**Background**

A consumer brand sells science kits for children aged 8 and up, made under contract. It wants a solar powered kit that builds seven different models, one at a time, from one set of pieces. This job covers the lead model on the box: a small robot that walks on two feet and beats a drum. Children build it, play with it on a table or a smooth path, and take it apart for the next model.

**Goals**

- Run on sunlight alone, from a panel rated 2 V and 0.12 W in full sun. No battery.
- Walk at 5 mm/s or more in full sun (1,000 W/m²), and keep walking at 800 W/m².
- Beat the drum with both hands while it walks.
- Let the child tilt the panel toward the sun through at least 40 degrees. It must stay where it is put.
- Leave connection points that the other six models can use.

**Constraints**

- Volume: 100,000 kits a year.
- Size, in any position of legs, arms and panel: at most 125 mm high, 95 mm long and 95 mm wide.
- Mass: at most 80 g.
- Building: by hand, with one small screwdriver. No soldering and no liquid glue.
- Taking apart: at most 30 N at any one connection that a child opens.
- Environment: dry, outdoors or behind a window, with surfaces up to 60 °C.
- Safety: EN 71-1 and ASTM F963 for the age group, including fingers near moving parts.
- Cost: at most 8 dollars for the complete kit, ex works, with motor and panel, for a shop price under 25 dollars.

# The design

The panel decides most of this. It gives 0.12 W, and the robot may weigh 80 g, so every loss between sun and foot counts. I start with the legs, because they set the torque.

**Standing on one foot**

A two-legged walker has to balance on one foot at a time. I could shift the body sideways over the standing foot, but that takes another mechanism and more power. Instead each foot carries two long toe bars that reach inward under the body. The leg's inner face is 34 mm from the middle and the bars are 56 mm long, so they pass the middle by 22 mm and the weight should fall between them. They end 3.3 mm short of the other foot's blocks.

One crank per leg, with a slot above it as a guide, would be simplest. With a 7 mm crank and the guide 26 mm above it, the leg would rock by up to asin(7/26), or 16 degrees, and a toe 21 mm ahead would dip 5.7 mm. So each leg hangs on two equal cranks, 26 mm apart, with one pinion between them. The leg stays upright and the foot moves on a circle. Each foot pushes back 14 mm while it stands, which makes 28 mm a turn.

The standing leg carries 0.8 N about 34 mm from the weight line, a tipping moment of 27 N mm. Over 26 mm that puts about 1 N along each pin, far less than a pin's holding force.

**From 0.12 W to a step**

Lifting an 80 g body on a 7 mm crank takes 0.8 × 7 = 5.6 N mm. I allow 7 more for friction in the pins and an arm, so about 13 N mm.

The panel is 40 x 32 mm. Its cells cover 36 x 28 mm, so 0.12 W asks for 12 percent efficiency, which ordinary cells reach. The motor is a small solar type, 12 x 10 x 15 mm, with 0.06 N mm at 7,500 rpm and 60 mA, and 0.068 N mm when stalled on the panel's 66 mA.

A worm would save gears. At an efficiency of about 0.4, followed by three spur meshes at 0.9, it passes 0.29. At the same ratio the cranks would stall at 0.068 × 541 × 0.29 = 10.7 N mm, which is too little. Five spur meshes pass 0.59. The train runs 8:33, 9:33, 9:33 and 9:39 at module 0.5 inside the torso, then 8:18 at module 1 outside, 541:1 in all. The cranks get 0.06 × 541 × 0.59 = 19 N mm at 14 rpm, and stall at 21.7. The last stage can't be left out: the axle alone gives only 9.5 N mm.

The cost limit shapes the train. One stepped gear is used three times, on two bought steel pins, so three stages need one mould. The axle is a moulded ABS hexagon, 4 mm across flats, in place of a machined steel one. At stall it carries 10.7 N mm, and 10.7/(π/16 × 4³) is under 1 MPa. The most loaded inner tooth sees 10.7/9.75 = 1.1 N on a 1.5 mm face, about 6 MPa. All gears are acetal, which runs dry on steel and nylon.

The outside gears stay uncovered. At stall their teeth push with 21.7/9 = 2.4 N, which a finger stops.

**A drummer without extra linkage**

A rod from leg to arm would need its own layer: 5.3 mm of link, a 1.2 mm collar and 0.15 mm of play on each side. The robot is 83.2 mm wide over its pins, and that layer would bring it to 96.5, over the limit. So the arm lies in the layer that the upper crank's boss already sweeps. The boss comes down on the arm's short tail, lifts the hand through 55 degrees and lets it fall on the drum. The arm's own weight, 0.33 N mm at most, brings it back. The two sides are half a turn apart, so the hands alternate.

The panel is the robot's hat. It tilts 45 degrees on a hinge just above the torso, between two flats on the neck, and two bought O-rings hold it by friction. The low hinge keeps the tilted head under 110 mm.

**Joints that click and come apart**

One connection serves most of the kit: a 4.5 mm peg, in a 4.55 mm socket where it is fixed and a 4.7 mm hole where it turns. A fixed peg is slit, and the tongue carries a 0.3 mm hook. The hook's back slopes at 45 degrees; a square back would hold better but would not let go for the next model. One snap pin, used ten times, carries cranks, legs and arms. It is nylon, because its barbs bend each time. Gears on the axle, ears and hands slide on with 0.1 mm of clearance, and three small ribs grip them.

At 100,000 kits a year the plastic pieces are injection moulded. Shells and links are ABS, which keeps its shape well above 60 °C; PLA softens near there. Walls are mostly 1.2 to 1.6 mm, with a degree of draft. Each hook lies in a parting line or over a window through which the mould forms its back, so no catch is stripped from steel. Left and right pieces, apart from the shells, share mirrored mould layouts. The foam pad under the panel is die cut.

**Building and opening it**

The motor goes into the left shell and the axle stands in a sleeve beside it. Then come pins, gears, chest sockets, right shell and two screws. Side pinions, cranks, brackets, drum, arms, legs and head follow from outside. Marks on the flank time the cranks; a crank one tooth out moves its pin by 2.4 mm, and the leg will not go on.

Two 0.9 mm leads leave the cradle through a slot and the back through a 2.8 mm hole, with a 4 mm knot behind it. They rise in a slack bow to two spring terminals under the panel. To open the gearbox again, the neck with the head, the drum's lid, the left leg and the left lower crank must come off first: the neck's ruff and the lid reach round parts of both shells, and that crank covers one of the two screws.

**Against the brief**

- Sun only, 2 V and 0.12 W: met, with no battery.
- Speed: 28 mm × 13.9 rpm / 60 = 6.5 mm/s against 5, if the feet don't slip. To be tested.
- Walking at 800 W/m²: the panel then gives about 53 mA, or 16 N mm against the 13 needed. To be tested, since friction is my estimate.
- Drumming with both hands: the geometry gives 14 beats a minute each. The free fall of the arms is to be tested.
- Panel tilt: met, 45 degrees against 40. The O-rings' hold is to be tested.
- Other models: spare sockets, two lugs and a knuckle are there. The six builds aren't in the model yet; they are to be drawn, then tested.
- Size: met, 110 mm high with the head back against 125, 82 long with a foot at the rear and 83 wide against 95 each.
- Mass: estimated at 65 to 71 g against 80, to be weighed.
- Hand building: one screwdriver and an adhesive pad are enough. Pressing the pinion on the motor's shaft by hand is to be tested.
- Opening force: estimated at 9 to 21 N for a peg, 20 N for ribs and 26 N for a pin, against 30. To be tested. A leg, a shoulder bracket and the tray each hold at two points: pulled straight, a leg takes 2 × 26 = 52 N and the others up to 2 × 21 = 42, a miss. They must be eased off one end at a time, and unless that proves to stay under 30, their barbs and hooks must become shallower. A pin's fixed end may also let go before its barbs, so that the pin comes away with the leg.
- 60 °C: ABS suits it; the foam pad is to be tested, and so is the grip of ribs, hooks and the motor's pinion after hours of heat.
- EN 71-1 and ASTM F963: to be tested. A push of 2.4 N doesn't show that the open gears, cranks and legs can't trap a finger; if they can, they need covers or wider gaps, which aren't in the model.
- Volume: moulding every plastic piece suits it, but cavities and press hours are still to be worked out, with a million snap pins a year.
- Cost: not costed; pieces, motor and panel must be priced against the 8 dollars before release. The shared stepped gear, the single snap pin, the moulded axle and the plain bearings serve it.

The weak spots are balance and polarity. I put the centre of mass about 9 mm ahead of the cranks, and the front toe bar comes back to 14, so the margin is 5 mm. Swapped leads press a hand on the drum and stall the motor, which 66 mA makes harmless. The tray still needs a plus mark beside its terminal. A side pinion can also go on so that its cranks stand up to 7 degrees off the half turn; the robot then walks slightly unevenly but does not jam.

design.py (build123d, millimetres) builds the pieces and their assembly, and ends with product, the parts list, where each made piece names the folder of its shop programs. Its other words: bodies: what moves as one, the first standing still; joins: how the copies of a body hold; joints: a tree, each at 0 in the pose drawn; stops: copies that meet at the end of a range; loops: pins that close a linkage; couples: gears, screws, belts and cables; followers: pushed along until they touch; cables: drawn only; order: each copy with the way it comes from, and how far; show: about six seconds of the product at work; in_place: wound, tied or threaded where it sits; yearly: how many are made in a year; spec: the ratings, loads, sizes and flows of such a product; turn: leaves its place by turning; drives: what moves each axis; tools: tool points with their payload; balances: it walks, flies, swims or balances. Part 1 of 2:

FILE: design.py
"""Solar 7-in-1 robot kit, built as the walking drummer.

x is forward, y the robot's left, z up. Flat pieces are drawn as seen from the
right: their x is forward, their y up, and their z points out of the right flank.
"""
from functools import cache
from math import acos, asin, atan, atan2, cos, degrees, hypot, pi, radians, sin, sqrt, tan

from build123d import *


def polar(length, angle, start=(0, 0)):
    """The point at that length and angle from start."""
    return (start[0] + length * cos(radians(angle)), start[1] + length * sin(radians(angle)))


def lean(height, angle=1):
    """What a drafted wall loses over its height."""
    return height * tan(radians(angle))


def meshed(turn, count, mate, toward):
    """The angle of a mate that lies in the direction toward, in mesh with a gear at turn."""
    return toward + 180 + (toward - turn) * count / mate + 180 / mate


UP = (Align.CENTER, Align.CENTER, Align.MIN)
DOWN = (Align.CENTER, Align.CENTER, Align.MAX)
AHEAD = (Align.MIN, Align.CENTER)
BEHIND = (Align.MAX, Align.CENTER)

# The kit's pegs and holes
DRAFT, RIB_DRAFT = 1, 0.8
WALL, RIB = 1.5, 1.1
PEG, PEG_LENGTH, FIT = 4.5, 6, 0.05  # a fixed peg is round or hexagonal and slides into its socket
SOCKET, SOCKET_BOSS = PEG + FIT, 7
# A slit frees a springy tongue in the peg, whose hook clicks behind the socket's end. The hook's front slopes at 28 degrees
# and its back at 45, so that it goes in with 5 to 12 N and comes out with 9 to 21
SLIT = (-0.1, 0.9)  # from and to, off the peg's axis
CATCH, HOOK, HOOK_LAND, HOOK_WIDTH, HOOK_TIP, HOOK_ROOM = 1.3, 0.3, 0.1, 1.4, 4.2, 5.4
HOOK_WINDOW = (1.6, 2.15, 3.7)  # over a hook that is moulded on end: its width, and from and to off the peg's axis
TONGUE_ROOT, TONGUE_GAP = 1.5, 0.8  # in a peg whose end stays whole
BORE_LENGTH = PEG_LENGTH - CATCH
# Gears, ears and hands slide on with clearance, and three short ribs grip them with about 20 N
GRIP_ROOM, GRIP_RIB, GRIP_LENGTH, CRUSH = 0.1, 0.8, 2, 0.04
RUN = 0.2  # clearance of a turning pin
PLAY = 0.15  # end play at each face
LEAD_IN, PEG_CORE = 0.3, 2
SMALL_HEX = 4
LINK, LINK_RADIUS = 5.3, 4.2
RECESS, RECESS_DEPTH = 5.8, 0.8
COLLAR, COLLAR_THICK = 7, 1.2
PIN_SHANK = LINK - RECESS_DEPTH + 2 * PLAY
# Each barb of a pin gives 0.3 to pass its hole, and its tip 0.55 of the 0.75 that it has. It goes in with about 11 N and comes out with about 26
BARB, BARB_LAND, PIN_HEAD, PIN_TIP, HEAD_SLOT = 5.3, 1.4, 2.8, 4.2, 1.5
PIN_SLOT, PIN_SLOT_CORNER = 2, 0.5  # from each end up to the collar
SLOT_ANGLE, SHOULDER_SLOT_ANGLE = -50, 62

# Gear teeth
PRESSURE_ANGLE = 20
SHIFT, BACKLASH, PINION_ADDENDUM = 0.35, 0.1, 0.8  # in modules
SIDE_MODULE, SIDE_TEETH, CRANK_TEETH = 1, 8, 18
CRANK_DISTANCE = SIDE_MODULE * (SIDE_TEETH + CRANK_TEETH) / 2

# Legs and feet
CRANK_RADIUS, CRANK_ANGLE = 7, 78
LEG_DROP, LEG_WIDTH, LEG_TOP, LEG_CORNER = 22, 8.6, 3.9, 3.3
FOOT_PITCH, RAIL_RADIUS, RAIL_RIDGE, RAIL_PROUD = 42, 4.1, 6.3, 0.5
RAIL_NOTCH_AT, RAIL_NOTCH = -5, (12, 1.3)
RAIL_POCKET_AT, RAIL_POCKET = 0.9, (33, 4.8)
LEG_POCKETS = ((13, 17.5), (-10, 12))  # centre and length
SOLE = 4.3
TOE_COLLAR, TOE_GAP = 7.4, 1.5
TOE_BORE, TOE_KEYWAY = 2.6, 2  # where the toe bar's hook catches, and the width of its room
TOE_BLOCK, TOE_BLOCK_CHAMFER = (10.6, 7.5, 9), 2.7
TOE_WINDOW, TOE_WINDOW_AT = (4, 2.2), 2
TOE_ROWS = ((8, 6.4, 5), (49.5, 4.9, 4.1), (56, 3.8, 2.9))  # along the bar, width, height
TOE_FLARE = ((8, 8.6, 4.7), (12, 6, 4.5))
TOE_CHAMFER, TOE_WALL = 1.1, 1.3

# Axes on the flank, as (forward, up)
LOWER = (0, SOLE + LEG_DROP + CRANK_RADIUS * sin(radians(CRANK_ANGLE)))
AXLE = polar(CRANK_DISTANCE, 90, LOWER)
UPPER = polar(CRANK_DISTANCE, 90, AXLE)
SHOULDER = (18.5, 59.8)
BRACKET_PEGS = ((-4.4, 2), (0, -9))  # from the shoulder
BRACKET_HOOKS = (155, 0)  # how far each peg's tongue is turned from the top
SPARE_SOCKET = (13.8, 33.8)
FLANK_SOCKETS = [LOWER, UPPER, SPARE_SOCKET, *((SHOULDER[0] + x, SHOULDER[1] + y) for x, y in BRACKET_PEGS)]

# Torso
FLANK, EDGE_RADIUS = 17, 2
INSIDE = FLANK - WALL
CROWN, TOP_SLOPE, BACK_SLOPE = (5, 82.3), 23.5, 59
CHEST, BELLY, BELLY_RADIUS, BELLY_BLEND = 23.8, (4.5, 48), 21.8, 8
BAND, BAND_HALF, BAND_HEIGHTS = 0.7, 6.5, (52.5, 73.5)
DOME_AT, DOME_SUNK, DOME_RADIUS = 14.5, 1.5, 6.5
LUG_AT, LUG_PROUD, LUG_RADIUS, LUG_FACES = 20.3, 2, 3.2, (11.5, 14.5)
LEAD_HOLE, LEAD_HOLE_AT = 2.8, 13  # down the back from the crown
KNUCKLE, KNUCKLE_RADIUS, KNUCKLE_HALF, KNUCKLE_WEB = (28.2, 47.7), 3.3, 7, (3, 6)
WINDOW_AT, WINDOW = 49.4, (5.4, 4)
HATCH_AT, HATCH, HATCH_ANGLE, HATCH_FRAME = (6.6, 72.7), (7, 10.6), -25, 0.5
HATCH_PANE_AT, HATCH_PANE, HATCH_LATCH_AT, HATCH_LATCH = (-1.7, -2.7), (2.4, 3), (2, -2.6), 0.8
VENT_AT, VENT, VENT_PITCH, VENTS = (12.7, 72.6), (0.5, 3.3), 1, 4
PANEL_LINES = (((5.2, 38.6), 5, -25), ((6.3, 35.8), 4.6, 62), ((6, 39.2), 1.2, 62), ((6.9, 38.9), 1.2, 62), ((18.2, 64.6), 1.8, 90))
LINE_WIDTH, RELIEF, ENGRAVED, SCRATCH_DEPTH = 0.4, 0.4, 0.2, 0.1
RIGHT_LOUVRES, RIGHT_LOUVRE_END = (57.5, 58.5, 59.5, 60.5), 11.5
LEFT_LOUVRES, LEFT_LOUVRE_END = (67.8, 70.2, 72.2), 14
SCRATCHES = (((12.6, 71), 4, 48), ((10.6, 66.4), 6, 41), ((8.2, 67.4), 1.5, 0))  # outward, up; length; angle
SHELL_POSTS, SCREW_POST, HEAD_POST, SPIGOT = ((17, 70.3), (-6.5, 35)), 4.4, 7, 1
SCREW, SCREW_LENGTH, SCREW_POINT, SCREW_HEAD, SCREW_HEAD_HEIGHT = 2.2, 8, 1.8, 4.2, 1.8
SCREW_PILOT, SCREW_PILOT_DEPTH, SCREW_HOLE, SCREW_WELL = 1.4, 15, 2.4, 4.6
SCREW_SEAT = SPIGOT + WALL
SEAT_DEPTH = 5.5  # of the ribs behind the neck's peg and the chest sockets

# Motor and inner gears
MOTOR, MOTOR_FLATS, MOTOR_LENGTH, MOTOR_FACE = 12, 10, 15, 1.7
MOTOR_SHAFT, MOTOR_SHAFT_LENGTH, MOTOR_NOSE, MOTOR_NOSE_LENGTH = 1, 3.4, 3.6, 0.5
KNURL, KNURL_RIDGES, KNURL_AT, KNURL_LENGTH = 1.06, 10, 1, 2
TAG, TAG_PITCH = (1.4, 0.3, 1.4), 5
MOTOR_RPM, MOTOR_TORQUE, MESH_EFFICIENCY = 7500, 0.00006, 0.9
STALL_TORQUE = 0.000068  # N m on the panel's short-circuit current of 66 mA
CRADLE_WALL, CRADLE_RIM, CRADLE_RELIEF, CRADLE_SLOT, CRADLE_SLOT_ANGLE = 1.3, 4, 9, 3.6, 122
CRADLE_ROOM, CRUSH_RIB = 0.1, 1
MOTOR_STOP, MOTOR_STOP_AT = 2.6, (4.4, -90)
MODULE, MOTOR_TEETH, WHEEL_TEETH, PINION_TEETH, OUTPUT_TEETH = 0.5, 8, 33, 9, 39
WHEEL_THICK, GEAR_LENGTH, GEAR_STEP, FIRST_GEAR = 1.5, 4, 2.1, 3
MOTOR_PINION_AT, MOTOR_PINION_LENGTH, MOTOR_PINION_BORE = 2.4, 2.5, 0.97
OUTPUT_AT, OUTPUT_THICK, OUTPUT_HUB = 9.2, 1.5, 8
GEAR_PIN, GEAR_PIN_LENGTH, GEAR_PIN_END, GEAR_PIN_SEAT, GEAR_BORE, GEAR_POST = 1.5, 16, 14.6, 1.55, 1.65, 3.6
GEAR_PIN_GRIP = 2.5
POST_FLAT_AT, POST_FLAT_LENGTH = 1.5, 2.7  # off the top pin's axis, and from the tip of its left post
FRONT_PIN_ANGLE, TOP_PIN_ANGLE, MOTOR_ANGLE = 39, 102, -86
FRONT_PIN = polar(MODULE * (OUTPUT_TEETH + PINION_TEETH) / 2, FRONT_PIN_ANGLE, AXLE)
TOP_PIN = polar(MODULE * (WHEEL_TEETH + PINION_TEETH) / 2, TOP_PIN_ANGLE, FRONT_PIN)
MOTOR_AT = polar(MODULE * (WHEEL_TEETH + MOTOR_TEETH) / 2, MOTOR_ANGLE, FRONT_PIN)
GEAR_AT = [FIRST_GEAR + k * GEAR_STEP for k in range(3)]
AXLE_COLLAR, AXLE_FLANGE = 5.6, 7.4
PILOT, PILOT_ROOM = 8.4, 0.4  # the sleeve that holds the axle while the gearbox is built; the axle runs clear of it

# Outside gears, from the middle plane outward
JOURNAL, JOURNAL_START, JOURNAL_DEPTH = 6.6, 15.2, 2.3
AXLE_PLAY = 0.3  # at each flank, with both pinions pushed home on their stops
OUTPUT_LENGTH = JOURNAL_START - OUTPUT_AT
PILOT_LENGTH = FLANK - JOURNAL_DEPTH
PINION_SHOULDER, PINION_FLANGE, PINION_FLANGE_AT, PINION_FLANGE_THICK, AXLE_END = 8.6, 12.6, 18.8, 1, 23.9
CRANK_AT = FLANK + COLLAR_THICK + PLAY
CRANK_HUB, CRANK_POCKET, CRANK_TEETH_AT = 7.6, 12.6, 20.3  # hub and pocket
DISC, DISC_AT, DISC_FACE = 20.4, 24.3, 25.3
BOSS, BOSS_END, BOSS_BLEND = 8.5, 32.8, 0.5
BOSS_WINDOW, BOSS_KEY = (1.6, 2.1, 3.1), (1, 3.5)  # for the pin's hooks, and the key in its slot
MARK, MARK_AT = 1.2, 8.2
FLANK_MARK_AT = 5.6
LEG_AT = BOSS_END + COLLAR_THICK + PLAY

# Drum
DRUM_X, DRUM_RADIUS, DRUM_RIM, DRUM_HEIGHT, DRUM_WALL = 33.7, 14.2, 44.2, 14.6, 1.3
DRUM_BACK = CHEST - DRUM_X  # flat against the belly
DRUM_PEG_DROP, DRUM_POST, DRUM_POST_AT = 3.9, 7.4, 0.5
LID_RADIUS, LID_THICK, LID_RIM, LID_DISH = 15.4, 1.6, 0.6, (13.4, 14.7)
LID_NOTCH = (-1.9, 2 * KNUCKLE_HALF + 0.6)
ZIGZAG, ZIGZAG_PITCH, ZIGZAG_TOOTH, ZIGZAG_TIP = 8, 36, (5.2, 4.4), 0.5

# Shoulders, arms and hands
BRACKET_FACE, BRACKET_THICK, BRACKET_RADIUS, BRACKET_REAR_RADIUS = 23.4, 3.5, 4.1, 3.6
SHOULDER_BOSS = (24.4, 6.8)  # its face and diameter
BRACKET_CUP, BRACKET_CUP_DEPTH, BRACKET_CROSS = 4.8, 4.5, 0.9
ARM_AT = SHOULDER_BOSS[0] + COLLAR_THICK + PLAY
ARM_LENGTH, ARM_EDGE = 23.2, 0.3
# The crank's boss lands on top of the tail, 7.4 from the shoulder: it lifts the arm at any friction up to 0.59
TAIL_LENGTH, TAIL_ANGLE, TAIL_RADIUS, TAIL_BEVEL = 10, 203, 3.7, (7.2, 3.6)
TAIL_CORE_AT, TAIL_CORE = 6.2, (4.4, 2.8)
ARM_HOLE_AT, ARM_HOLE, ARM_HOLE_RIBS = 6.8, 5.4, 60
ARM_POCKET_AT, ARM_POCKET = 15, 8.2
BALL, BALL_AT, SLEEVE, SLEEVE_END, BALL_BORE_DEPTH = 10.6, 9, 8.2, 16, 9.8
ROD, ROD_PROUD, ROD_TIP, ROD_GROOVE = 5.6, 2.5, 3.5, (1.3, 1.5)
ROD_BORE = LINK - CATCH - TONGUE_GAP
HAND_Z = DRUM_RIM + LID_THICK + BALL / 2
ARM_ANGLE = -degrees(asin((SHOULDER[1] - HAND_Z) / ARM_LENGTH))
HAND = polar(ARM_LENGTH, ARM_ANGLE, SHOULDER)
ARM_LIFT, ARM_BEAT, ARM_WEIGHT = 76, 55, 0.33  # degrees until the hand meets the eye, degrees that the crank lifts it, and its moment in N mm

# Handwheel, an ornament that drives nothing, and its socket
WHEEL_Z, PLATE, PLATE_FACE = 62, (10, 7.4), 24.9
CHEST_SOCKETS = ((PLATE_FACE, WHEEL_Z), (CHEST, DRUM_RIM - DRUM_PEG_DROP))
PLATE_THICK, PLATE_FLANGE, PLATE_FLANGE_THICK, PLATE_DEPTH = 2.6, 1.5, 1.2, PEG_LENGTH
RING_RADIUS, RING, RING_AT = 7.1, 1.9, 4.1
WHEEL_COLLAR, WHEEL_COLLAR_HEIGHT, WHEEL_HUB, WHEEL_HUB_HEIGHT = 6.2, 2.4, 5, 3.1
SPOKE, SPOKES, SPOKE_ROOT = 1.5, 3, (1.5, 1.6)
WHEEL_HOOK = -90  # its tongue is on the robot's left

# Neck, measured along the torso's top and square to it
HINGE, HEAD_ANGLE, HEAD_TILT = (4.5, 87.8), 4.5, 45
RUFF_AT, RUFF_RADIUS, RUFF_TOP, RUFF_INNER, RUFF_HEIGHT, RUFF_BULGE = 11.5, 12.6, 10.5, 9.1, 5, 9
RUFF_GAP, RUFF_HOLLOW, RUFF_HOLLOW_ARC = (7.6, 4.3), (11.2, 10.2, 3), 220
NECK_PEG_AT, NECK_FRONT = 4, 7.2
CHEEKS, CHEEK_GAP, CHEEK_CREST, STOP_LENGTH = 10, 4.2, 6, 3.8
PIVOT, PIVOT_END = 3.2, 1.6
O_RING, O_RING_CORD, O_RING_SEAT, O_RING_SEAT_DEPTH = 3, 1, 4.8, 1.3  # squeezed by a fifth between pivot and cheek

# Head, measured from the hinge: forward along the tray, and square to it
TRAY, TRAY_AT, TRAY_UNDER, TRAY_FLOOR = (44.6, 37, 3), -1.2, 3.9, 1.3
TRAY_PEGS = (10.2, 17)
PUPIL_FACE, PUPIL, PUPIL_THICK = 21, 6.6, 1.3
PANEL, PANEL_EDGE, PANEL_ROOM = (40, 32, 3.5), 1.9, 0.4
CELLS, CELL_FINGERS, CELL_FINGER = (36, 28, 0.3), 15, (0.35, 0.1)
PAD, PAD_CORNER = (26, 26, 1), 2
TERMINAL_AT, TERMINAL_PITCH, TERMINAL, TERMINAL_WIRE, TERMINAL_LENGTH, TERMINAL_HOLE = -17.5, 9, 3.4, 0.4, 7, 4.4
LEAD, LEAD_PITCH, KNOT = 0.9, 1.1, (4, 2)
BAR_RADIUS, BAR_END, BAR_GAP, BAR_NOTCH = 3.7, 18.6, CHEEKS + 0.4, 6.2
EYE_PITCH, EYE_LEVEL, EYE_FACE = 19, 2.3, 24.8
BEZEL, BEZEL_BACK, BEZEL_CONE, EYE_BORE, BEZEL_FLUTES, BEZEL_FLUTE = 11.2, 21.3, 0.6, 6.4, 8, (2, 0.35)
BEZEL_CHAMFER = 0.8
POD_RADIUS, POD_LENGTH, POD_WALL = 4.9, 14, 1.3
POD_FLUTES, POD_FLUTE_DEPTH = (22, 46), 0.35  # degrees below the eye's axis
EAR_AT, EAR, EAR_THICK, EAR_WALL, EAR_CAP, EAR_CAP_HEIGHT = (-0.6, 1.7), 13.4, 4.6, 1.2, 10, 0.8
EAR_TAIL_ANGLE, EAR_TAIL, EAR_TAIL_ROOT, EAR_TAIL_TIP = 140, 12.8, 10, 3.4
EAR_HEX_LENGTH = 4


# Features that recur

def peg(diameter, length):
    """A round peg on z = 0, with a lead-in at its tip."""
    with BuildPart() as part:
        Cylinder(diameter / 2, length, align=UP)
        chamfer(part.edges().sort_by(Axis.Z)[-1], min(LEAD_IN, diameter / 10))
    return part.part


def socket(diameter, depth, lead_in=LEAD_IN):
    """The cutter for a round hole down from z = 0, with a lead-in at its mouth."""
    with BuildPart() as part:
        Cylinder(diameter / 2, depth, align=DOWN)
        Cone(diameter / 2, diameter / 2 + lead_in, lead_in, align=DOWN)
    return part.part


def circle(across):
    with BuildSketch() as sketch:
        Circle(across / 2)
    return sketch.sketch


def hexagon(flats, rotation=0):
    with BuildSketch() as sketch:
        RegularPolygon(flats / 2, 6, major_radius=False, rotation=rotation)
    return sketch.sketch


def hex_peg(flats, length):
    with BuildPart() as part:
        extrude(hexagon(flats), length)
        chamfer(part.edges().group_by(Axis.Z)[-1], LEAD_IN)
    return part.part


def hex_socket(flats, depth):
    with BuildPart() as part:
        extrude(hexagon(flats), -depth)
        loft([hexagon(flats + 2 * LEAD_IN), Pos(Z=-LEAD_IN) * hexagon(flats)], ruled=True)
    return part.part


def post(diameter, height):
    """A drafted post that hangs from z = 0 and has that diameter at its tip."""
    with BuildPart() as part:
        Cone(diameter / 2, diameter / 2 + lean(height, RIB_DRAFT), height, align=DOWN)
    return part.part


def hook_ring(bore):
    """The profile of a hook, all round a peg that hangs from z = 0; its back meets the socket's end at that depth."""
    radius = SOCKET / 2
    with BuildPart() as part:
        with BuildSketch(Plane.XZ.shift_origin((0, 0, -bore))):
            Polygon((0, HOOK), (0, -CATCH), (HOOK_TIP / 2, -CATCH), (radius + HOOK, -HOOK - HOOK_LAND), (radius + HOOK, -HOOK), (radius - HOOK, HOOK), align=None)
        revolve(axis=Axis.Z)
    return part.part


def hook(bore):
    """The hook on the +y side of that peg."""
    with BuildPart() as part:
        add(hook_ring(bore))
        Box(HOOK_WIDTH, PEG, 2 * PEG_LENGTH, align=(Align.CENTER, Align.MIN, Align.MAX), mode=Mode.INTERSECT)
    return part.part


def hook_window(height, bore=BORE_LENGTH):
    """The cutter for the window through which the mould forms the hook's back, up to that height: it leaves no undercut."""
    width, inner, outer = HOOK_WINDOW
    with BuildPart() as part:
        with BuildSketch(Plane.XY.offset(-bore - HOOK)):
            with Locations((0, (inner + outer) / 2)):
                Rectangle(width, outer - inner)
        extrude(amount=bore + HOOK + height, taper=-RIB_DRAFT)
        add(hook_ring(bore), mode=Mode.SUBTRACT)
    return part.part


def plain_peg(shape, bore):
    """A drafted peg with a tapered tip; it hangs from z = 0."""
    rows = ((0, PEG + 2 * lean(bore, RIB_DRAFT)), (bore, PEG), (bore + CATCH, PEG - 2 * LEAD_IN))
    with BuildPart() as part:
        loft([Pos(Z=-depth) * shape(across) for depth, across in rows], ruled=True)
    return part.part


def kit_peg(shape=circle, bore=BORE_LENGTH):
    """The kit's fixed peg, hanging from z = 0: one half is rigid, and the tongue on its +y side carries the hook."""
    length, (near, far) = bore + CATCH, SLIT
    spread = lean(length, RIB_DRAFT)
    with BuildPart() as part:
        add(plain_peg(shape, bore))
        add(hook(bore))
        with BuildSketch(Plane.YZ) as slit:
            Polygon((near, 0), (near - spread, -length), (far + spread, -length), (far, 0), align=None)
            fillet(slit.vertices().group_by(Axis.Y)[-1], (far - near) / 3)
        extrude(amount=PEG, both=True, mode=Mode.SUBTRACT)
    return part.part


def tongue_gaps(shape, bore):
    """The cutter that frees such a tongue in a peg whose end stays whole; the tongue's root lies back in the collar."""
    tip, (near, far) = bore + CATCH, SLIT
    with BuildPart() as part:
        Box(2 * PEG, PEG, TONGUE_ROOT, align=(Align.CENTER, Align.MIN, Align.MIN))
        extrude(shape(PEG), TONGUE_ROOT, mode=Mode.SUBTRACT)
        with BuildSketch(Plane.YZ):
            Polygon((near, TONGUE_ROOT), (near, -tip - TONGUE_GAP), (PEG, -tip - TONGUE_GAP), (PEG, -tip), (far, -tip), (far, TONGUE_ROOT), align=None)
        extrude(amount=PEG, both=True)
    return part.part


def kit_socket(shape=circle, bore=BORE_LENGTH, room=0):
    """The cutter for a fixed peg's socket, down from z = 0: a lead-in, the drafted bore, and room for the hook behind it."""
    mouth = SOCKET + 2 * lean(bore - LEAD_IN, RIB_DRAFT)
    with BuildPart() as part:
        loft([Pos(Z=-depth) * shape(across) for depth, across in ((0, mouth + 2 * LEAD_IN), (LEAD_IN, mouth), (bore, SOCKET))], ruled=True)
        if room:
            with Locations((0, 0, -bore)):
                Cone(HOOK_ROOM / 2 + lean(room, RIB_DRAFT), HOOK_ROOM / 2, room, align=DOWN)
    return part.part


def grip_ribs(across, length=GRIP_LENGTH):
    """Three ribs on z = 0, for the bore of a piece that is pushed on a peg of that size."""
    with BuildPart() as part:
        with PolarLocations((across + GRIP_RIB) / 2 - CRUSH, 3, 90):
            Cylinder(GRIP_RIB / 2, length, align=UP)
    return part.part


def pocket(length, width, depth):
    """The cutter for a drafted pocket up from z = 0."""
    with BuildPart() as part:
        with BuildSketch():
            Rectangle(length, width)
        extrude(amount=depth, taper=DRAFT)
        fillet(part.edges().group_by(Axis.Z)[1], WALL / 2)
    return part.part


def pin_hole(depth, recess=RECESS_DEPTH):
    """The cutter for a running hole up from z = 0: a lead-in for the barbs, and a recess for them at the far face."""
    with BuildPart() as part:
        add(socket(PEG + RUN, depth), rotation=(180, 0, 0))
        with Locations((0, 0, depth)):
            Cylinder(RECESS / 2, recess, align=DOWN)
    return part.part


@cache
def teeth(module, count, shift):
    """An involute gear with one tooth on +x. Pinions are shifted out and wheels in."""
    pressure = radians(PRESSURE_ANGLE)
    base = module * count / 2 * cos(pressure)
    root = module * (count / 2 + shift - 1.25)
    tip = module * (count / 2 + shift + (PINION_ADDENDUM if shift > 0 else 1))
    start = max(base, root)

    def flank(radius, side):
        roll = acos(min(base / radius, 1))
        half = (pi / 2 + 2 * shift * tan(pressure) - BACKLASH) / count + tan(pressure) - pressure - tan(roll) + roll
        return degrees(half) * side

    with BuildSketch() as sketch:
        with BuildLine():
            for k in range(count):
                middle, pitch = 360 * k / count, 360 / count
                for side in (-1, 1):
                    ThreePointArc(*(polar(r, middle + flank(r, side)) for r in (start, 0.55 * start + 0.45 * tip, tip)))
                    if root < base:
                        Line(*(polar(r, middle + flank(r, side)) for r in (root, base)))
                ThreePointArc(*(polar(tip, middle + flank(tip, side)) for side in (-1, 0, 1)))
                ThreePointArc(*(polar(root, middle + a) for a in (flank(root, 1), pitch / 2, pitch + flank(root, -1))))
        make_face()
    return sketch.sketch


# Torso

def on_top(along, above=0):
    """A place on the torso's sloping top, from the crown."""
    return polar(above, 90 - TOP_SLOPE, polar(along, -TOP_SLOPE, CROWN))


def on_back(along, above=0):
    """A place on the torso's sloping back, from the crown."""
    return polar(above, 90 + BACK_SLOPE, polar(-along, BACK_SLOPE, CROWN))


LUG_ROOT, LUG = on_back(LUG_AT), on_back(LUG_AT, LUG_PROUD)


def torso_outline(inset=0):
    chest_top = (CHEST, CROWN[1] - (CHEST - CROWN[0]) * tan(radians(TOP_SLOPE)))
    chest_foot = (CHEST, BELLY[1] - sqrt(BELLY_RADIUS**2 - (CHEST - BELLY[0]) ** 2))
    to_belly = Vector(BELLY) - Vector(CROWN)
    along = to_belly.dot(Vector(polar(1, 180 + BACK_SLOPE)))
    back_foot = polar(along + sqrt(BELLY_RADIUS**2 - to_belly.length**2 + along**2), 180 + BACK_SLOPE, CROWN)
    with BuildSketch() as sketch:
        with BuildLine():
            Polyline(chest_foot, chest_top, CROWN, back_foot)
            ThreePointArc(back_foot, polar(BELLY_RADIUS, -90, BELLY), chest_foot)
        make_face()
        fillet(sketch.vertices().sort_by(Axis.Y)[:2], BELLY_BLEND)
        if inset:
            offset(amount=-inset, kind=Kind.INTERSECTION)
    return sketch.sketch


@cache
def torso_body(inset=0):
    """One half of the torso with its dome; with an inset, the room inside it."""
    with BuildPart() as part:
        extrude(torso_outline(inset), FLANK - inset, taper=DRAFT)
        fillet(part.edges().group_by(Axis.Z)[-1], EDGE_RADIUS - 0.8 * inset)
        with Locations(on_top(DOME_AT, -DOME_SUNK)):
            Sphere(DOME_RADIUS - inset, arc_size1=0, rotation=(0, 0, -110), align=None)
    return part.part


@cache
def rim_openings():
    """The cutters for what opens in the seam of the two shells."""
    with BuildPart() as part:
        # The two chest sockets and their flanges
        with BuildSketch():
            with Locations(*CHEST_SOCKETS):
                with Locations((1, 0)):
                    Rectangle(PLATE_DEPTH + 1, PLATE[1] + RUN, align=BEHIND)
        extrude(amount=(PLATE[0] + RUN) / 2, taper=RIB_DRAFT)
        with BuildSketch():
            with Locations(*((face - PLATE_THICK - PLATE_FLANGE_THICK / 2, z) for face, z in CHEST_SOCKETS)):
                Rectangle(PLATE_FLANGE_THICK + RUN, PLATE[1] + RUN)
        extrude(amount=(PLATE[0] + RUN) / 2 + PLATE_FLANGE, taper=RIB_DRAFT)
        # Window behind the knuckle
        with Locations((CHEST - WALL / 2, WINDOW_AT)):
            Box(WALL + 1, WINDOW[1], WINDOW[0])
        # Seat of the neck's peg
        with Locations(Plane(on_top(NECK_PEG_AT, FIT), x_dir=polar(1, -TOP_SLOPE), z_dir=polar(1, 90 - TOP_SLOPE))):
            add(kit_socket(hexagon, SEAT_DEPTH + FIT, CATCH))
        # Way out for the leads
        with Locations(Plane(on_back(LEAD_HOLE_AT), z_dir=polar(1, BACK_SLOPE + 90))):
            Cylinder(LEAD_HOLE / 2, 3 * WALL)
    return part.part


def shell(louvres, louvre_end):
    """What both shells have in common."""
    band_x = CHEST + BAND
    with BuildPart() as part:
        add(torso_body())
        # Raised band up the chest, and the louvres beside it
        with BuildSketch():
            with Locations((band_x, sum(BAND_HEIGHTS) / 2)):
                Rectangle(WALL + BAND, BAND_HEIGHTS[1] - BAND_HEIGHTS[0], align=BEHIND)
        extrude(amount=BAND_HALF, taper=DRAFT)
        with BuildSketch():
            with Locations(*((CHEST + RELIEF, z) for z in louvres)):
                Rectangle(WALL, LINE_WIDTH + 2 * lean(louvre_end), align=BEHIND)
        extrude(amount=louvre_end, taper=DRAFT)
        # Lug on the back, and the knuckle on its web: other models hang on them
        with BuildSketch(Plane.XY.offset(LUG_FACES[0])):
            with Locations(Location(LUG, BACK_SLOPE + 90)):
                Circle(LUG_RADIUS)
                Rectangle(LUG_PROUD + WALL / 2, 2 * LUG_RADIUS, align=BEHIND)
        extrude(amount=LUG_FACES[1] - LUG_FACES[0])
        with BuildSketch(Plane(LUG_ROOT, x_dir=polar(1, BACK_SLOPE + 90), z_dir=polar(1, BACK_SLOPE))):
            Polygon((-WALL / 2, 0), (0, 0), (lean(LUG_FACES[0]), LUG_FACES[0]), (-WALL / 2, LUG_FACES[0]), align=None)  # draft for the core under the lug
        extrude(amount=LUG_RADIUS, both=True)
        with BuildSketch(Plane.XY.offset(KNUCKLE_WEB[0])):
            with Locations(KNUCKLE):
                Rectangle(KNUCKLE[0] - CHEST + 1, 2 * KNUCKLE_RADIUS, align=BEHIND)
        extrude(amount=KNUCKLE_WEB[1] - KNUCKLE_WEB[0], taper=2 * DRAFT)
        with Locations(KNUCKLE):
            Cylinder(KNUCKLE_RADIUS, KNUCKLE_WEB[0], align=UP)
        with Locations((*KNUCKLE, KNUCKLE_WEB[0])):
            Cone(KNUCKLE_RADIUS, KNUCKLE_RADIUS - lean(KNUCKLE_HALF - KNUCKLE_WEB[0]), KNUCKLE_HALF - KNUCKLE_WEB[0], align=UP)
        with Locations((*KNUCKLE, KNUCKLE_HALF)):
            add(post(SOCKET, KNUCKLE_HALF), mode=Mode.SUBTRACT)
        add(torso_body(WALL), mode=Mode.SUBTRACT)
        # Sockets for the crank pins and the bracket, and one for other models
        with Locations(*((*at, INSIDE) for at in FLANK_SOCKETS)):
            add(post(SOCKET_BOSS, BORE_LENGTH - WALL))
        with BuildSketch(Plane.XY.offset(FLANK - BORE_LENGTH)):
            with Locations(FLANK_SOCKETS[-1]):
                Rectangle(CHEST - WALL - SHOULDER[0], SOCKET_BOSS - 1, align=AHEAD)  # ties that boss to the chest
        extrude(amount=BORE_LENGTH - WALL, taper=-RIB_DRAFT)
        with Locations(*((*at, FLANK) for at in FLANK_SOCKETS)):
            add(kit_socket(), mode=Mode.SUBTRACT)
        with Locations((*AXLE, FLANK)):
            add(socket(JOURNAL + RUN, WALL), mode=Mode.SUBTRACT)
        # Ribs that seat the neck's peg and back the chest sockets
        with BuildPart(mode=Mode.PRIVATE) as ribs:
            for inset, mode, taper in ((0, Mode.ADD, -RIB_DRAFT), (RIB, Mode.SUBTRACT, RIB_DRAFT)):
                with BuildSketch():
                    with Locations(on_top(NECK_PEG_AT)):
                        Rectangle(2 * (SEAT_DEPTH - inset), SOCKET_BOSS + 2 * (RIB - inset), rotation=90 - TOP_SLOPE)
                extrude(amount=FLANK, taper=taper, mode=mode)
            with BuildSketch():
                with Locations(*CHEST_SOCKETS):
                    with GridLocations(0, PLATE[1] / 2, 1, 2):
                        Rectangle(SEAT_DEPTH, RIB, align=BEHIND)
            extrude(amount=FLANK, taper=-RIB_DRAFT)
            add(torso_body(WALL / 2), mode=Mode.INTERSECT)
        add(ribs.part)
        add(rim_openings(), mode=Mode.SUBTRACT)
        # Hatch, vents and panel lines on the flank
        with BuildSketch(Plane.XY.offset(FLANK)):
            with Locations(Location(HATCH_AT, HATCH_ANGLE)):
                Rectangle(*HATCH)
                Rectangle(HATCH[0] - 2 * HATCH_FRAME, HATCH[1] - 2 * HATCH_FRAME, mode=Mode.SUBTRACT)
                with Locations(HATCH_LATCH_AT):
                    RegularPolygon(HATCH_LATCH, 3, rotation=-90)
        extrude(amount=RELIEF)
        with BuildSketch(Plane.XY.offset(FLANK)):
            with Locations(Location(HATCH_AT, HATCH_ANGLE)):
                with Locations(HATCH_PANE_AT):
                    Rectangle(*HATCH_PANE)
            with Locations(Location(VENT_AT, HATCH_ANGLE)):
                with GridLocations(VENT_PITCH, 0, VENTS, 1):
                    Rectangle(*VENT)
            for at, length, angle in PANEL_LINES:
                with Locations(at):
                    Rectangle(length, LINE_WIDTH, rotation=angle)
        extrude(amount=-RELIEF, mode=Mode.SUBTRACT)
        # Timing marks, level with the cranks' pins: the right cranks go on with their bosses over them, the left ones with their
        # own marks. In that position a crank that is one tooth out moves its pin by 2.4, and the leg will not go on
        with BuildSketch(Plane.XY.offset(FLANK)):
            with Locations(*(polar(FLANK_MARK_AT, 0, at) for at in (LOWER, UPPER))):
                RegularPolygon(MARK, 3)
        extrude(amount=-ENGRAVED, mode=Mode.SUBTRACT)
    return part.part


def post_tie(diameter):
    """The web that joins the lower screw post, of that diameter, to the belly."""
    at = SHELL_POSTS[1]
    with BuildPart() as part:
        with BuildSketch():
            with Locations(Location(at, degrees(atan2(at[1] - BELLY[1], at[0] - BELLY[0])))):
                Rectangle(HEAD_POST, diameter / 2, align=AHEAD)
        extrude(amount=FLANK, taper=-RIB_DRAFT)
        add(torso_body(WALL / 2), mode=Mode.INTERSECT)
    return part.part


@cache
def make_right_shell():
    with BuildPart() as part:
        add(shell(RIGHT_LOUVRES, RIGHT_LOUVRE_END))
        # Scratches on the chest
        for (out, z), length, angle in SCRATCHES:
            with BuildSketch(Plane.YZ.offset(CHEST - lean(out) - SCRATCH_DEPTH)):
                with Locations((z, out)):
                    Rectangle(length, LINE_WIDTH, rotation=90 - angle)
            extrude(amount=1, mode=Mode.SUBTRACT)
        # Screw posts; their tips reach past the seam and locate the other shell
        add(post_tie(SCREW_POST))
        with Locations(*((*at, INSIDE) for at in SHELL_POSTS)):
            add(post(SCREW_POST, INSIDE + SPIGOT))
        with Locations(*((*at, -SPIGOT) for at in SHELL_POSTS)):
            add(post(SCREW_PILOT, SCREW_PILOT_DEPTH), rotation=(180, 0, 0), mode=Mode.SUBTRACT)
        # Posts of the two gear pins
        for at, end in ((FRONT_PIN, GEAR_AT[2]), (TOP_PIN, GEAR_AT[1])):
            tip = end + GEAR_LENGTH + PLAY
            with Locations((*at, INSIDE)):
                add(post(GEAR_POST, INSIDE - tip))
            with Locations((*at, tip)):
                add(socket(GEAR_PIN_SEAT, GEAR_PIN_END + PLAY - tip), rotation=(180, 0, 0), mode=Mode.SUBTRACT)
        # Post that keeps the motor in its cradle
        with Locations((*polar(*MOTOR_STOP_AT, MOTOR_AT), INSIDE)):
            add(post(MOTOR_STOP, INSIDE - MOTOR_FACE - PLAY))
    return part.part


def motor_section(grow=0):
    with BuildSketch() as sketch:
        Circle(MOTOR / 2 + grow)
        Rectangle(MOTOR_FLATS + 2 * grow, 2 * MOTOR, mode=Mode.INTERSECT)
    return sketch.sketch


@cache
def make_left_shell():
    motor_end = MOTOR_LENGTH - MOTOR_FACE
    with BuildPart() as part:
        add(shell(LEFT_LOUVRES, LEFT_LOUVRE_END))
        # Wells for the two screws, each with a seat for the other shell's post
        add(post_tie(HEAD_POST))
        with Locations(*((*at, INSIDE) for at in SHELL_POSTS)):
            add(post(HEAD_POST, INSIDE))
        with Locations(*SHELL_POSTS):
            add(socket(SCREW_POST + GRIP_ROOM, SPIGOT), rotation=(180, 0, 0), mode=Mode.SUBTRACT)
            Cylinder(SCREW_HOLE / 2, SCREW_SEAT, align=UP, mode=Mode.SUBTRACT)
        with Locations(*((*at, FLANK) for at in SHELL_POSTS)):
            add(post(SCREW_WELL, FLANK - SCREW_SEAT), mode=Mode.SUBTRACT)
        # Motor cradle, with four crush ribs, room behind the motor for its tags and a slot for the leads
        extrude(Pos(*MOTOR_AT, CRADLE_RIM) * motor_section(CRADLE_WALL), INSIDE - CRADLE_RIM, taper=-DRAFT)
        extrude(Pos(*MOTOR_AT, motor_end) * motor_section(CRADLE_ROOM), CRADLE_RIM - motor_end, taper=-DRAFT, mode=Mode.SUBTRACT)
        with BuildSketch(Plane.XY.offset(motor_end)):
            with Locations(MOTOR_AT):
                Rectangle(CRUSH_RIB, MOTOR + CRADLE_WALL)
                Rectangle(MOTOR_FLATS + CRADLE_WALL, CRUSH_RIB)
                add(motor_section(-CRUSH), mode=Mode.SUBTRACT)
        extrude(amount=CRADLE_RIM + LEAD_IN - motor_end)
        with Locations((*MOTOR_AT, motor_end)):
            add(post(CRADLE_RELIEF, INSIDE - motor_end), rotation=(180, 0, 0), mode=Mode.SUBTRACT)
        with BuildSketch():
            with Locations(Location(MOTOR_AT, CRADLE_SLOT_ANGLE)):
                Rectangle(MOTOR / 2 + 2 * CRADLE_WALL, CRADLE_SLOT, align=AHEAD)
        extrude(amount=INSIDE, taper=DRAFT, mode=Mode.SUBTRACT)
        # Pilot sleeve for the axle, behind the left pinion's bearing
        with Locations((*AXLE, INSIDE)):
            add(post(PILOT, INSIDE))
        with Locations(AXLE):
            add(post(AXLE_COLLAR + PILOT_ROOM, PILOT_LENGTH), rotation=(180, 0, 0), mode=Mode.SUBTRACT)
        with Locations((*AXLE, FLANK)):
            add(socket(JOURNAL + RUN, JOURNAL_DEPTH), mode=Mode.SUBTRACT)
        # Posts of the two gear pins: they reach past the seam, and a rib ties the front one to the cradle
        with BuildSketch(Plane.XY.offset(CRADLE_RIM)):
            with Locations(Location(FRONT_PIN, MOTOR_ANGLE)):
                Rectangle(MODULE * (WHEEL_TEETH + MOTOR_TEETH) / 2 - MOTOR / 2 - CRADLE_WALL / 2, RIB, align=AHEAD)
        extrude(amount=INSIDE - CRADLE_RIM, taper=-RIB_DRAFT)
        for at, start in ((FRONT_PIN, GEAR_AT[0]), (TOP_PIN, GEAR_AT[1])):
            tip = PLAY - start
            with Locations((*at, INSIDE)):
                add(post(GEAR_POST, INSIDE - tip))
            depth = GEAR_PIN_LENGTH - GEAR_PIN_END - tip
            with Locations((*at, tip)):
                add(socket(GEAR_PIN_SEAT, depth), rotation=(180, 0, 0), mode=Mode.SUBTRACT)
                add(post(GEAR_PIN_SEAT, depth - GEAR_PIN_GRIP), rotation=(180, 0, 0), mode=Mode.SUBTRACT)
        # A flat on the top post, where the first gear's teeth run past it
        with BuildSketch(Plane.XY.offset(PLAY - GEAR_AT[1])):
            with Locations(Location(polar(-POST_FLAT_AT, TOP_PIN_ANGLE, TOP_PIN), TOP_PIN_ANGLE)):
                Rectangle(RIB, GEAR_POST, align=BEHIND)
        extrude(amount=POST_FLAT_LENGTH, taper=RIB_DRAFT, mode=Mode.SUBTRACT)
    return mirror(part.part, Plane.XY)


@cache
def make_screw():
    """Pan-head tapping screw, 2.2 x 8."""
    with BuildPart() as part:
        Cylinder(SCREW_HEAD / 2, SCREW_HEAD_HEIGHT, align=UP)
        fillet(part.edges().sort_by(Axis.Z)[-1], SCREW_HEAD_HEIGHT / 2)
        Cylinder(SCREW / 2, SCREW_LENGTH - SCREW_POINT, align=DOWN)
        with Locations((0, 0, -SCREW_LENGTH)):
            Cone(SCREW / 10, SCREW / 2, SCREW_POINT, align=UP)
        with Locations((0, 0, SCREW_HEAD_HEIGHT)):
            with PolarLocations(0, 2, angular_range=180):
                Box(SCREW, SCREW / 4, SCREW_HEAD_HEIGHT / 2, align=DOWN, mode=Mode.SUBTRACT)
    return part.part


@cache
def make_chest_socket():
    with BuildPart() as part:
        with BuildSketch(Plane.XY.offset(-PLATE_THICK)):
            Rectangle(*PLATE)
        extrude(amount=PLATE_THICK)
        with Locations((0, 0, -PLATE_THICK)):
            Box(PLATE[0] + 2 * PLATE_FLANGE, PLATE[1], PLATE_FLANGE_THICK, align=DOWN)
            add(post(SOCKET_BOSS, BORE_LENGTH - PLATE_THICK))
        add(kit_socket(hexagon), rotation=(0, 0, 90), mode=Mode.SUBTRACT)
    return part.part


@cache
def make_handwheel():
    with BuildPart() as part:
        Cylinder(WHEEL_COLLAR / 2, WHEEL_COLLAR_HEIGHT, align=UP)
        Cylinder(WHEEL_HUB / 2, WHEEL_HUB_HEIGHT, align=UP)
        fillet(part.edges().sort_by(Axis.Z)[-1], LEAD_IN)
        with BuildSketch(Plane.XZ):
            with Locations((RING_RADIUS, RING_AT)):
                SlotOverall(RING + RUN, RING, rotation=90)
        revolve(axis=Axis.Z)
        root, tip = Vector(SPOKE_ROOT[0], 0, SPOKE_ROOT[1]), Vector(RING_RADIUS, 0, RING_AT)
        with PolarLocations(0, SPOKES, -90):
            with Locations(Plane(root, x_dir=(0, 1, 0), z_dir=tip - root)):
                Cylinder(SPOKE / 2, (tip - root).length, align=UP)
        add(kit_peg(hexagon), rotation=(0, 0, WHEEL_HOOK))
        add(hook_window(WHEEL_HUB_HEIGHT), rotation=(0, 0, WHEEL_HOOK), mode=Mode.SUBTRACT)  # it nicks the hub's far side
    return part.part


# Drive

@cache
def make_motor():
    with BuildPart() as part:
        extrude(motor_section(), -MOTOR_LENGTH)
        chamfer(part.edges().group_by(Axis.Z)[-1] + part.edges().group_by(Axis.Z)[0], LEAD_IN)
        Cylinder(MOTOR_NOSE / 2, MOTOR_NOSE_LENGTH, align=UP)
        with Locations((0, -TAG_PITCH / 2, -MOTOR_LENGTH), (0, TAG_PITCH / 2, -MOTOR_LENGTH)):
            Box(*TAG, align=DOWN)
        Hole(MOTOR_SHAFT / 2 + 0.03, MOTOR_LENGTH - 1)
    return part.part


@cache
def make_motor_shaft():
    with BuildPart() as part:
        with Locations((0, 0, 2 - MOTOR_LENGTH)):
            add(peg(MOTOR_SHAFT, MOTOR_LENGTH - 2 + MOTOR_SHAFT_LENGTH))
        with BuildSketch(Plane.XY.offset(KNURL_AT)):
            Polygon(*(polar(MOTOR_PINION_BORE / 2 if k % 2 else KNURL / 2, 180 * k / KNURL_RIDGES) for k in range(2 * KNURL_RIDGES)), align=None)
        extrude(amount=KNURL_LENGTH)
    return part.part


@cache
def make_motor_pinion():
    with BuildPart() as part:
        extrude(teeth(MODULE, MOTOR_TEETH, SHIFT), MOTOR_PINION_LENGTH)
        add(socket(MOTOR_PINION_BORE, MOTOR_PINION_LENGTH, LEAD_IN / 2), rotation=(180, 0, 0), mode=Mode.SUBTRACT)
    return part.part


@cache
def make_stepped_gear():
    with BuildPart() as part:
        extrude(teeth(MODULE, WHEEL_TEETH, -SHIFT), WHEEL_THICK)
        extrude(teeth(MODULE, PINION_TEETH, SHIFT), GEAR_LENGTH)
        add(socket(GEAR_BORE, GEAR_LENGTH), rotation=(180, 0, 0), mode=Mode.SUBTRACT)
    return part.part


@cache
def make_gear_pin():
    """Dowel pin ISO 2338, 1.5 x 16."""
    with BuildPart() as part:
        Cylinder(GEAR_PIN / 2, GEAR_PIN_LENGTH, align=UP)
        chamfer(part.edges().filter_by(GeomType.CIRCLE), GEAR_PIN / 10)
    return part.part


@cache
def make_output_gear():
    with BuildPart() as part:
        extrude(teeth(MODULE, OUTPUT_TEETH, -SHIFT), OUTPUT_THICK)
        Cylinder(OUTPUT_HUB / 2, OUTPUT_LENGTH, align=UP)
        add(hex_socket(SMALL_HEX + GRIP_ROOM, OUTPUT_LENGTH), rotation=(180, 0, 0), mode=Mode.SUBTRACT)
        with Locations((0, 0, OUTPUT_THICK / 2)):
            add(grip_ribs(SMALL_HEX))
    return part.part


@cache
def make_axle():
    with BuildPart() as part:
        add(hex_peg(SMALL_HEX, AXLE_END))
        mirror(about=Plane.XY)
        # One collar backs the output gear, whose hub stops the right pinion; the other stops the left pinion
        with Locations((0, 0, OUTPUT_AT), (0, 0, COLLAR_THICK - JOURNAL_START)):
            Cylinder(AXLE_COLLAR / 2, COLLAR_THICK, align=DOWN)
        # That collar and a land stand in the pilot sleeve, and a flange rests on its end
        with Locations((0, 0, AXLE_PLAY)):
            add(peg(AXLE_COLLAR + 2 * lean(PILOT_LENGTH, RIB_DRAFT), WALL), rotation=(180, 0, 0))
            Cylinder(AXLE_FLANGE / 2, COLLAR_THICK, align=UP)
    return part.part


@cache
def make_side_pinion():
    """z = 0 is the flange's inner face."""
    inner = JOURNAL_START - PINION_FLANGE_AT
    with BuildPart() as part:
        Cylinder(PINION_FLANGE / 2, PINION_FLANGE_THICK, align=UP)
        extrude(teeth(SIDE_MODULE, SIDE_TEETH, SHIFT), AXLE_END - PINION_FLANGE_AT)
        Cylinder(PINION_SHOULDER / 2, PINION_FLANGE_AT - FLANK - AXLE_PLAY, align=DOWN)
        add(peg(JOURNAL, -inner), rotation=(180, 0, 0))
        with Locations((0, 0, inner)):
            add(hex_socket(SMALL_HEX + GRIP_ROOM, AXLE_END - JOURNAL_START), rotation=(180, 0, 0), mode=Mode.SUBTRACT)
        add(grip_ribs(SMALL_HEX))
    return part.part


def boss_windows():
    """The cutter for the two windows in which the crank pin's hooks catch. Both open to the gear's back, one through its pocket and one between two teeth"""
    width, inner, outer = BOSS_WINDOW
    top = BOSS_END - BORE_LENGTH
    with BuildPart() as part:
        with BuildSketch(Plane.XY.offset(top - CRANK_AT)):
            with Locations(Location((CRANK_RADIUS, 0), SLOT_ANGLE - CRANK_ANGLE)):
                with GridLocations(0, inner + outer, 1, 2):
                    Rectangle(width, outer - inner)
        extrude(amount=DISC_FACE - WALL - top, taper=-RIB_DRAFT)
    return part.part


@cache
def make_crank_gear():
    """z = 0 is the hub's inner face; the boss lies on +x."""
    teeth_at, disc_at, face, end = (z - CRANK_AT for z in (CRANK_TEETH_AT, DISC_AT, DISC_FACE, BOSS_END))
    with BuildPart() as part:
        with Locations((0, 0, disc_at)):
            Cylinder(DISC / 2, face - disc_at, align=UP)
        chamfer(part.edges().sort_by(Axis.Z)[-1], LEAD_IN)
        extrude(Pos(Z=teeth_at) * teeth(SIDE_MODULE, CRANK_TEETH, -SHIFT), disc_at - teeth_at)
        with Locations((0, 0, face - WALL)):
            Cone(CRANK_POCKET / 2 + lean(face - WALL), CRANK_POCKET / 2, face - WALL, align=DOWN, mode=Mode.SUBTRACT)
            add(post(CRANK_HUB, face - WALL))
        with Locations((CRANK_RADIUS, 0, face - LEAD_IN)):
            Cone(BOSS / 2 + lean(end - face), BOSS / 2, end - face + LEAD_IN, align=UP)
            Cone((BOSS - BOSS_BLEND) / 2, BOSS / 2 + lean(end - face), face - LEAD_IN - disc_at, align=DOWN)
        # Socket of the crank pin; a key in its floor enters the pin's slot and turns the hooks to their windows
        with Locations((CRANK_RADIUS, 0, end)):
            add(kit_socket(), mode=Mode.SUBTRACT)
        with Locations((CRANK_RADIUS, 0, end - BORE_LENGTH)):
            rest = end - BORE_LENGTH - face
            add(post(SOCKET - 2 * lean(rest, RIB_DRAFT), rest), mode=Mode.SUBTRACT)
        with BuildSketch(Plane.XY.offset(face)):
            with Locations((CRANK_RADIUS, 0)):
                Rectangle(HOOK_ROOM, BOSS_KEY[0], rotation=SLOT_ANGLE - CRANK_ANGLE)
        extrude(amount=BOSS_KEY[1], taper=RIB_DRAFT)
        add(boss_windows(), mode=Mode.SUBTRACT)
        add(pin_hole(end, end - LINK + RECESS_DEPTH), mode=Mode.SUBTRACT)
        # Timing mark opposite the boss
        with BuildSketch(Plane.XY.offset(face)):
            with Locations((-MARK_AT, 0)):
                RegularPolygon(MARK, 3, rotation=180)
        extrude(amount=-ENGRAVED, mode=Mode.SUBTRACT)
    return part.part


@cache
def make_snap_pin():
    """z = 0 is the collar's inner face; the slot runs through along x."""
    tip, stand = COLLAR_THICK + PIN_SHANK + PIN_HEAD, (BARB - PEG) / 2
    crown = COLLAR_THICK + PIN_SHANK + stand - RUN / 2
    with BuildPart() as part:
        # Each barb is the shank's own round, set outward, so that it has no corner to catch; its back slopes at 45 degrees
        with BuildPart(mode=Mode.PRIVATE) as barb:
            with BuildSketch(Plane.XZ):
                Polygon((0, crown - 2 * stand), (PEG / 2 - 2 * stand, crown - 2 * stand), (PEG / 2, crown), (PEG / 2, tip - PIN_HEAD + BARB_LAND), (PIN_TIP / 2 - stand, tip), (0, tip), align=None)
            revolve(axis=Axis.Z)
        with Locations((0, stand), (0, -stand)):
            add(barb.part)
        Cylinder(PEG / 2, crown, align=UP)
        Cylinder(COLLAR / 2, COLLAR_THICK, align=UP)
        # The fixed end has two tongues with the kit's hooks
        add(plain_peg(circle, BORE_LENGTH))
        with PolarLocations(0, 2):
            add(hook(BORE_LENGTH))
        with BuildSketch(Plane.YZ):
            with Locations((0, (COLLAR_THICK + crown) / 2)):
                RectangleRounded(PIN_SLOT, crown - COLLAR_THICK, PIN_SLOT_CORNER)
            with Locations((0, tip)):
                Rectangle(HEAD_SLOT, 2 * PIN_HEAD)
            with Locations((0, -PEG_LENGTH)):
                RectangleRounded(PIN_SLOT, 2 * PEG_LENGTH, PIN_SLOT_CORNER)
        extrude(amount=COLLAR, both=True, mode=Mode.SUBTRACT)
    return part.part

# Legs

@cache
def make_right_leg():
    """The origin is the lower pin's hole on the inner face."""
    top, thick = 2 * CRANK_DISTANCE, LINK + RAIL_PROUD
    ends = [(side * FOOT_PITCH / 2, -LEG_DROP) for side in (-1, 1)]
    slope = degrees(acos(RAIL_RADIUS / hypot(FOOT_PITCH / 2, RAIL_RIDGE)) - atan(FOOT_PITCH / 2 / RAIL_RIDGE))
    with BuildPart() as part:
        with BuildSketch() as upright:
            with Locations((0, -LEG_DROP)):
                Rectangle(LEG_WIDTH, LEG_DROP + top + LEG_TOP, align=(Align.CENTER, Align.MIN))
            fillet(upright.vertices().group_by(Axis.Y)[-1], LEG_CORNER)
        extrude(amount=LINK, taper=DRAFT)
        with BuildSketch():
            with BuildLine():
                tops = [polar(RAIL_RADIUS, 90 - side * slope, end) for side, end in zip((-1, 1), ends)]
                soles = [polar(RAIL_RADIUS, -90, end) for end in ends]
                Polyline(tops[1], (0, RAIL_RIDGE - LEG_DROP), tops[0])
                ThreePointArc(tops[0], polar(RAIL_RADIUS, 180, ends[0]), soles[0])
                Line(soles[0], soles[1])
                ThreePointArc(soles[1], polar(RAIL_RADIUS, 0, ends[1]), tops[1])
            make_face()
        extrude(amount=thick, taper=DRAFT)
        with BuildSketch():
            with Locations((RAIL_NOTCH_AT, -LEG_DROP - RAIL_RADIUS)):
                Rectangle(RAIL_NOTCH[0], 2 * RAIL_NOTCH[1])
        extrude(amount=thick, taper=-DRAFT, mode=Mode.SUBTRACT)
        # Pockets in the inner face
        for at, length in LEG_POCKETS:
            with Locations((0, at)):
                add(pocket(LEG_WIDTH - 2 * WALL, length, LINK - WALL), mode=Mode.SUBTRACT)
        with Locations((0, RAIL_POCKET_AT - LEG_DROP)):
            add(pocket(*RAIL_POCKET, thick - WALL), mode=Mode.SUBTRACT)
        with Locations((0, 0), (0, top)):
            add(pin_hole(LINK), mode=Mode.SUBTRACT)
        with Locations(*(Location(at, 90) for at in ends)):
            add(hex_socket(SOCKET, thick), rotation=(180, 0, 0), mode=Mode.SUBTRACT)
        with Locations(*((*at, thick) for at in ends)):
            Cylinder(RECESS / 2, RECESS_DEPTH, align=DOWN, mode=Mode.SUBTRACT)
            Box(HOOK_ROOM, TOE_KEYWAY, thick - TOE_BORE, align=DOWN, mode=Mode.SUBTRACT)  # room for the toe bar's hook
    return part.part


@cache
def make_left_leg():
    return mirror(make_right_leg(), Plane.XY)


def toe_section(along, width, height, corner):
    side, top = width / 2 - lean(height), height - SOLE
    with BuildSketch(Plane.XZ.offset(-along)) as sketch:
        Polygon((-width / 2, -SOLE), (width / 2, -SOLE), (side, top - corner), (side - corner, top), (corner - side, top), (-side, top - corner), align=None)
    return sketch.sketch


@cache
def make_toe_bar():
    """The origin is the peg's root; the bar runs along +y."""
    width, length, height = TOE_BLOCK
    with BuildPart() as part:
        with BuildSketch(Plane.XY.offset(-SOLE)):
            with Locations((0, TOE_GAP + length / 2)):
                Rectangle(width, length)
        extrude(amount=height, taper=DRAFT)
        chamfer(part.edges().group_by(Axis.Z)[-1].filter_by(Axis.Y), TOE_BLOCK_CHAMFER)
        loft([toe_section(*row, TOE_CHAMFER) for row in TOE_ROWS], ruled=True)
        loft([toe_section(*row, TOE_CHAMFER) for row in TOE_FLARE], ruled=True)
        with Locations(Plane((0, 0, 0), x_dir=(0, 0, -1), z_dir=(0, 1, 0))):
            Cylinder(TOE_COLLAR / 2, TOE_GAP + 1, align=UP)
            add(hex_peg(PEG, LINK + RAIL_PROUD), rotation=(180, 0, 0))
            add(hook(TOE_BORE))
            add(tongue_gaps(hexagon, TOE_BORE), mode=Mode.SUBTRACT)
        # Cored from the sole
        with BuildPart(mode=Mode.PRIVATE) as hollow:
            with BuildSketch(Plane.XY.offset(-SOLE)):
                with Locations((0, TOE_GAP + length / 2)):
                    Rectangle(width - 2 * TOE_WALL, length - 2 * TOE_WALL)
            extrude(amount=height - TOE_WALL, taper=DRAFT)
            chamfer(hollow.edges().group_by(Axis.Z)[-1].filter_by(Axis.Y), TOE_BLOCK_CHAMFER - TOE_WALL / 2)
        add(hollow.part, mode=Mode.SUBTRACT)
        loft([toe_section(along - TOE_WALL, w - 2 * TOE_WALL, h - TOE_WALL, TOE_CHAMFER / 3) for along, w, h in TOE_ROWS[:2]], ruled=True, mode=Mode.SUBTRACT)
        with Locations((0, TOE_GAP + length, TOE_WINDOW_AT)):
            Box(TOE_WINDOW[0], 3 * TOE_WALL, TOE_WINDOW[1], mode=Mode.SUBTRACT)
    return part.part


# Arms

BRACKET_STAND = BRACKET_FACE - BRACKET_THICK - FLANK
BRACKET_SEAT = SHOULDER_BOSS[0] - BRACKET_FACE + BRACKET_THICK
BRACKET_PLACES = [Pos(*at, -BRACKET_STAND) * Rot(0, 0, turn) for at, turn in zip(BRACKET_PEGS, BRACKET_HOOKS)]


@cache
def make_right_bracket():
    """The origin is the shoulder's axis on the plate's inner face."""
    rear, low = BRACKET_PEGS
    stand, seat = BRACKET_STAND, BRACKET_SEAT
    with BuildPart() as part:
        with BuildSketch():
            with Locations((0, 0), low):
                Circle(BRACKET_RADIUS)
            with Locations((0, low[1] / 2)):
                Rectangle(2 * BRACKET_RADIUS, -low[1])
        extrude(amount=BRACKET_THICK, taper=DRAFT)
        with BuildSketch():
            SlotCenterPoint((rear[0] / 2, rear[1] / 2), rear, 2 * BRACKET_REAR_RADIUS)
        extrude(amount=BRACKET_THICK, taper=DRAFT)
        with Locations(rear, low):
            add(post(SHOULDER_BOSS[1], stand))
        add(post(SHOULDER_BOSS[1], BORE_LENGTH - seat))
        Cylinder(SHOULDER_BOSS[1] / 2, seat, align=UP)
        with Locations(*BRACKET_PLACES):
            add(kit_peg())
            add(hook_window(stand + BRACKET_THICK), mode=Mode.SUBTRACT)
        with Locations((0, 0, seat)):
            add(kit_socket(room=stand + PEG_LENGTH), mode=Mode.SUBTRACT)
        # Both bosses are cored from the outside, the lower one round a cross of ribs
        with Locations((*rear, BRACKET_THICK)):
            add(post(PEG_CORE, BRACKET_THICK + stand - WALL), mode=Mode.SUBTRACT)
        with BuildSketch(Plane.XY.offset(BRACKET_THICK)):
            with Locations(low):
                Circle(BRACKET_CUP / 2)
                Rectangle(BRACKET_CUP, BRACKET_CROSS, mode=Mode.SUBTRACT)
                Rectangle(BRACKET_CROSS, BRACKET_CUP, mode=Mode.SUBTRACT)
        extrude(amount=-BRACKET_CUP_DEPTH, taper=DRAFT, mode=Mode.SUBTRACT)
    return part.part


@cache
def make_left_bracket():
    return mirror(make_right_bracket(), Plane.XY)


@cache
def make_right_arm():
    """The origin is the shoulder's axis on the inner face; the hand lies on +x."""
    tail = polar(TAIL_LENGTH, TAIL_ANGLE)
    taper = degrees(asin((LINK_RADIUS - TAIL_RADIUS) / TAIL_LENGTH))
    over, under = (TAIL_ANGLE + taper) / 2, (TAIL_ANGLE - taper) / 2
    with BuildPart() as part:
        with BuildSketch():
            with BuildLine():
                upper = [(ARM_LENGTH, LINK_RADIUS), polar(LINK_RADIUS / sin(radians(over)), over), polar(TAIL_RADIUS, 2 * over - 90, tail)]
                lower = [polar(TAIL_RADIUS, 2 * under + 90, tail), polar(-LINK_RADIUS / sin(radians(under)), under), (ARM_LENGTH, -LINK_RADIUS)]
                Polyline(*upper)
                ThreePointArc(upper[-1], polar(TAIL_RADIUS, TAIL_ANGLE, tail), lower[0])
                Polyline(*lower)
                ThreePointArc(lower[-1], (ARM_LENGTH + LINK_RADIUS, 0), upper[0])
            make_face()
        extrude(amount=LINK, taper=DRAFT)
        chamfer(part.edges().group_by(Axis.Z)[-1], ARM_EDGE)
        # Bevel on the tail
        tip, (run, drop) = TAIL_LENGTH + TAIL_RADIUS, TAIL_BEVEL
        with BuildSketch(Plane.XZ.rotated((0, 0, TAIL_ANGLE))):
            Polygon((tip - run, LINK), (tip + run, LINK - 2 * drop), (tip + run, LINK), align=None)
        extrude(amount=2 * LINK_RADIUS, both=True, mode=Mode.SUBTRACT)
        # Pockets in the inner face
        with Locations((ARM_POCKET_AT, 0)):
            add(pocket(ARM_POCKET, 2 * (LINK_RADIUS - WALL), LINK - WALL), mode=Mode.SUBTRACT)
        with Locations(polar(TAIL_CORE_AT, TAIL_ANGLE)):
            add(post(*TAIL_CORE), rotation=(180, 0, 0), mode=Mode.SUBTRACT)
        add(pin_hole(LINK), mode=Mode.SUBTRACT)
        # A ribbed hole for other models
        with Locations((ARM_HOLE_AT, 0)):
            Hole(ARM_HOLE / 2)
            add(grip_ribs(ARM_HOLE - LEAD_IN, LINK), rotation=(0, 0, ARM_HOLE_RIBS))
        with Locations((ARM_LENGTH, 0)):
            add(socket(SOCKET, LINK), rotation=(180, 0, 0), mode=Mode.SUBTRACT)
        with Locations((ARM_LENGTH, 0, LINK)):
            Cylinder(RECESS / 2, LINK - ROD_BORE, align=DOWN, mode=Mode.SUBTRACT)
    return part.part


@cache
def make_left_arm():
    return mirror(make_right_arm(), Plane.XY)
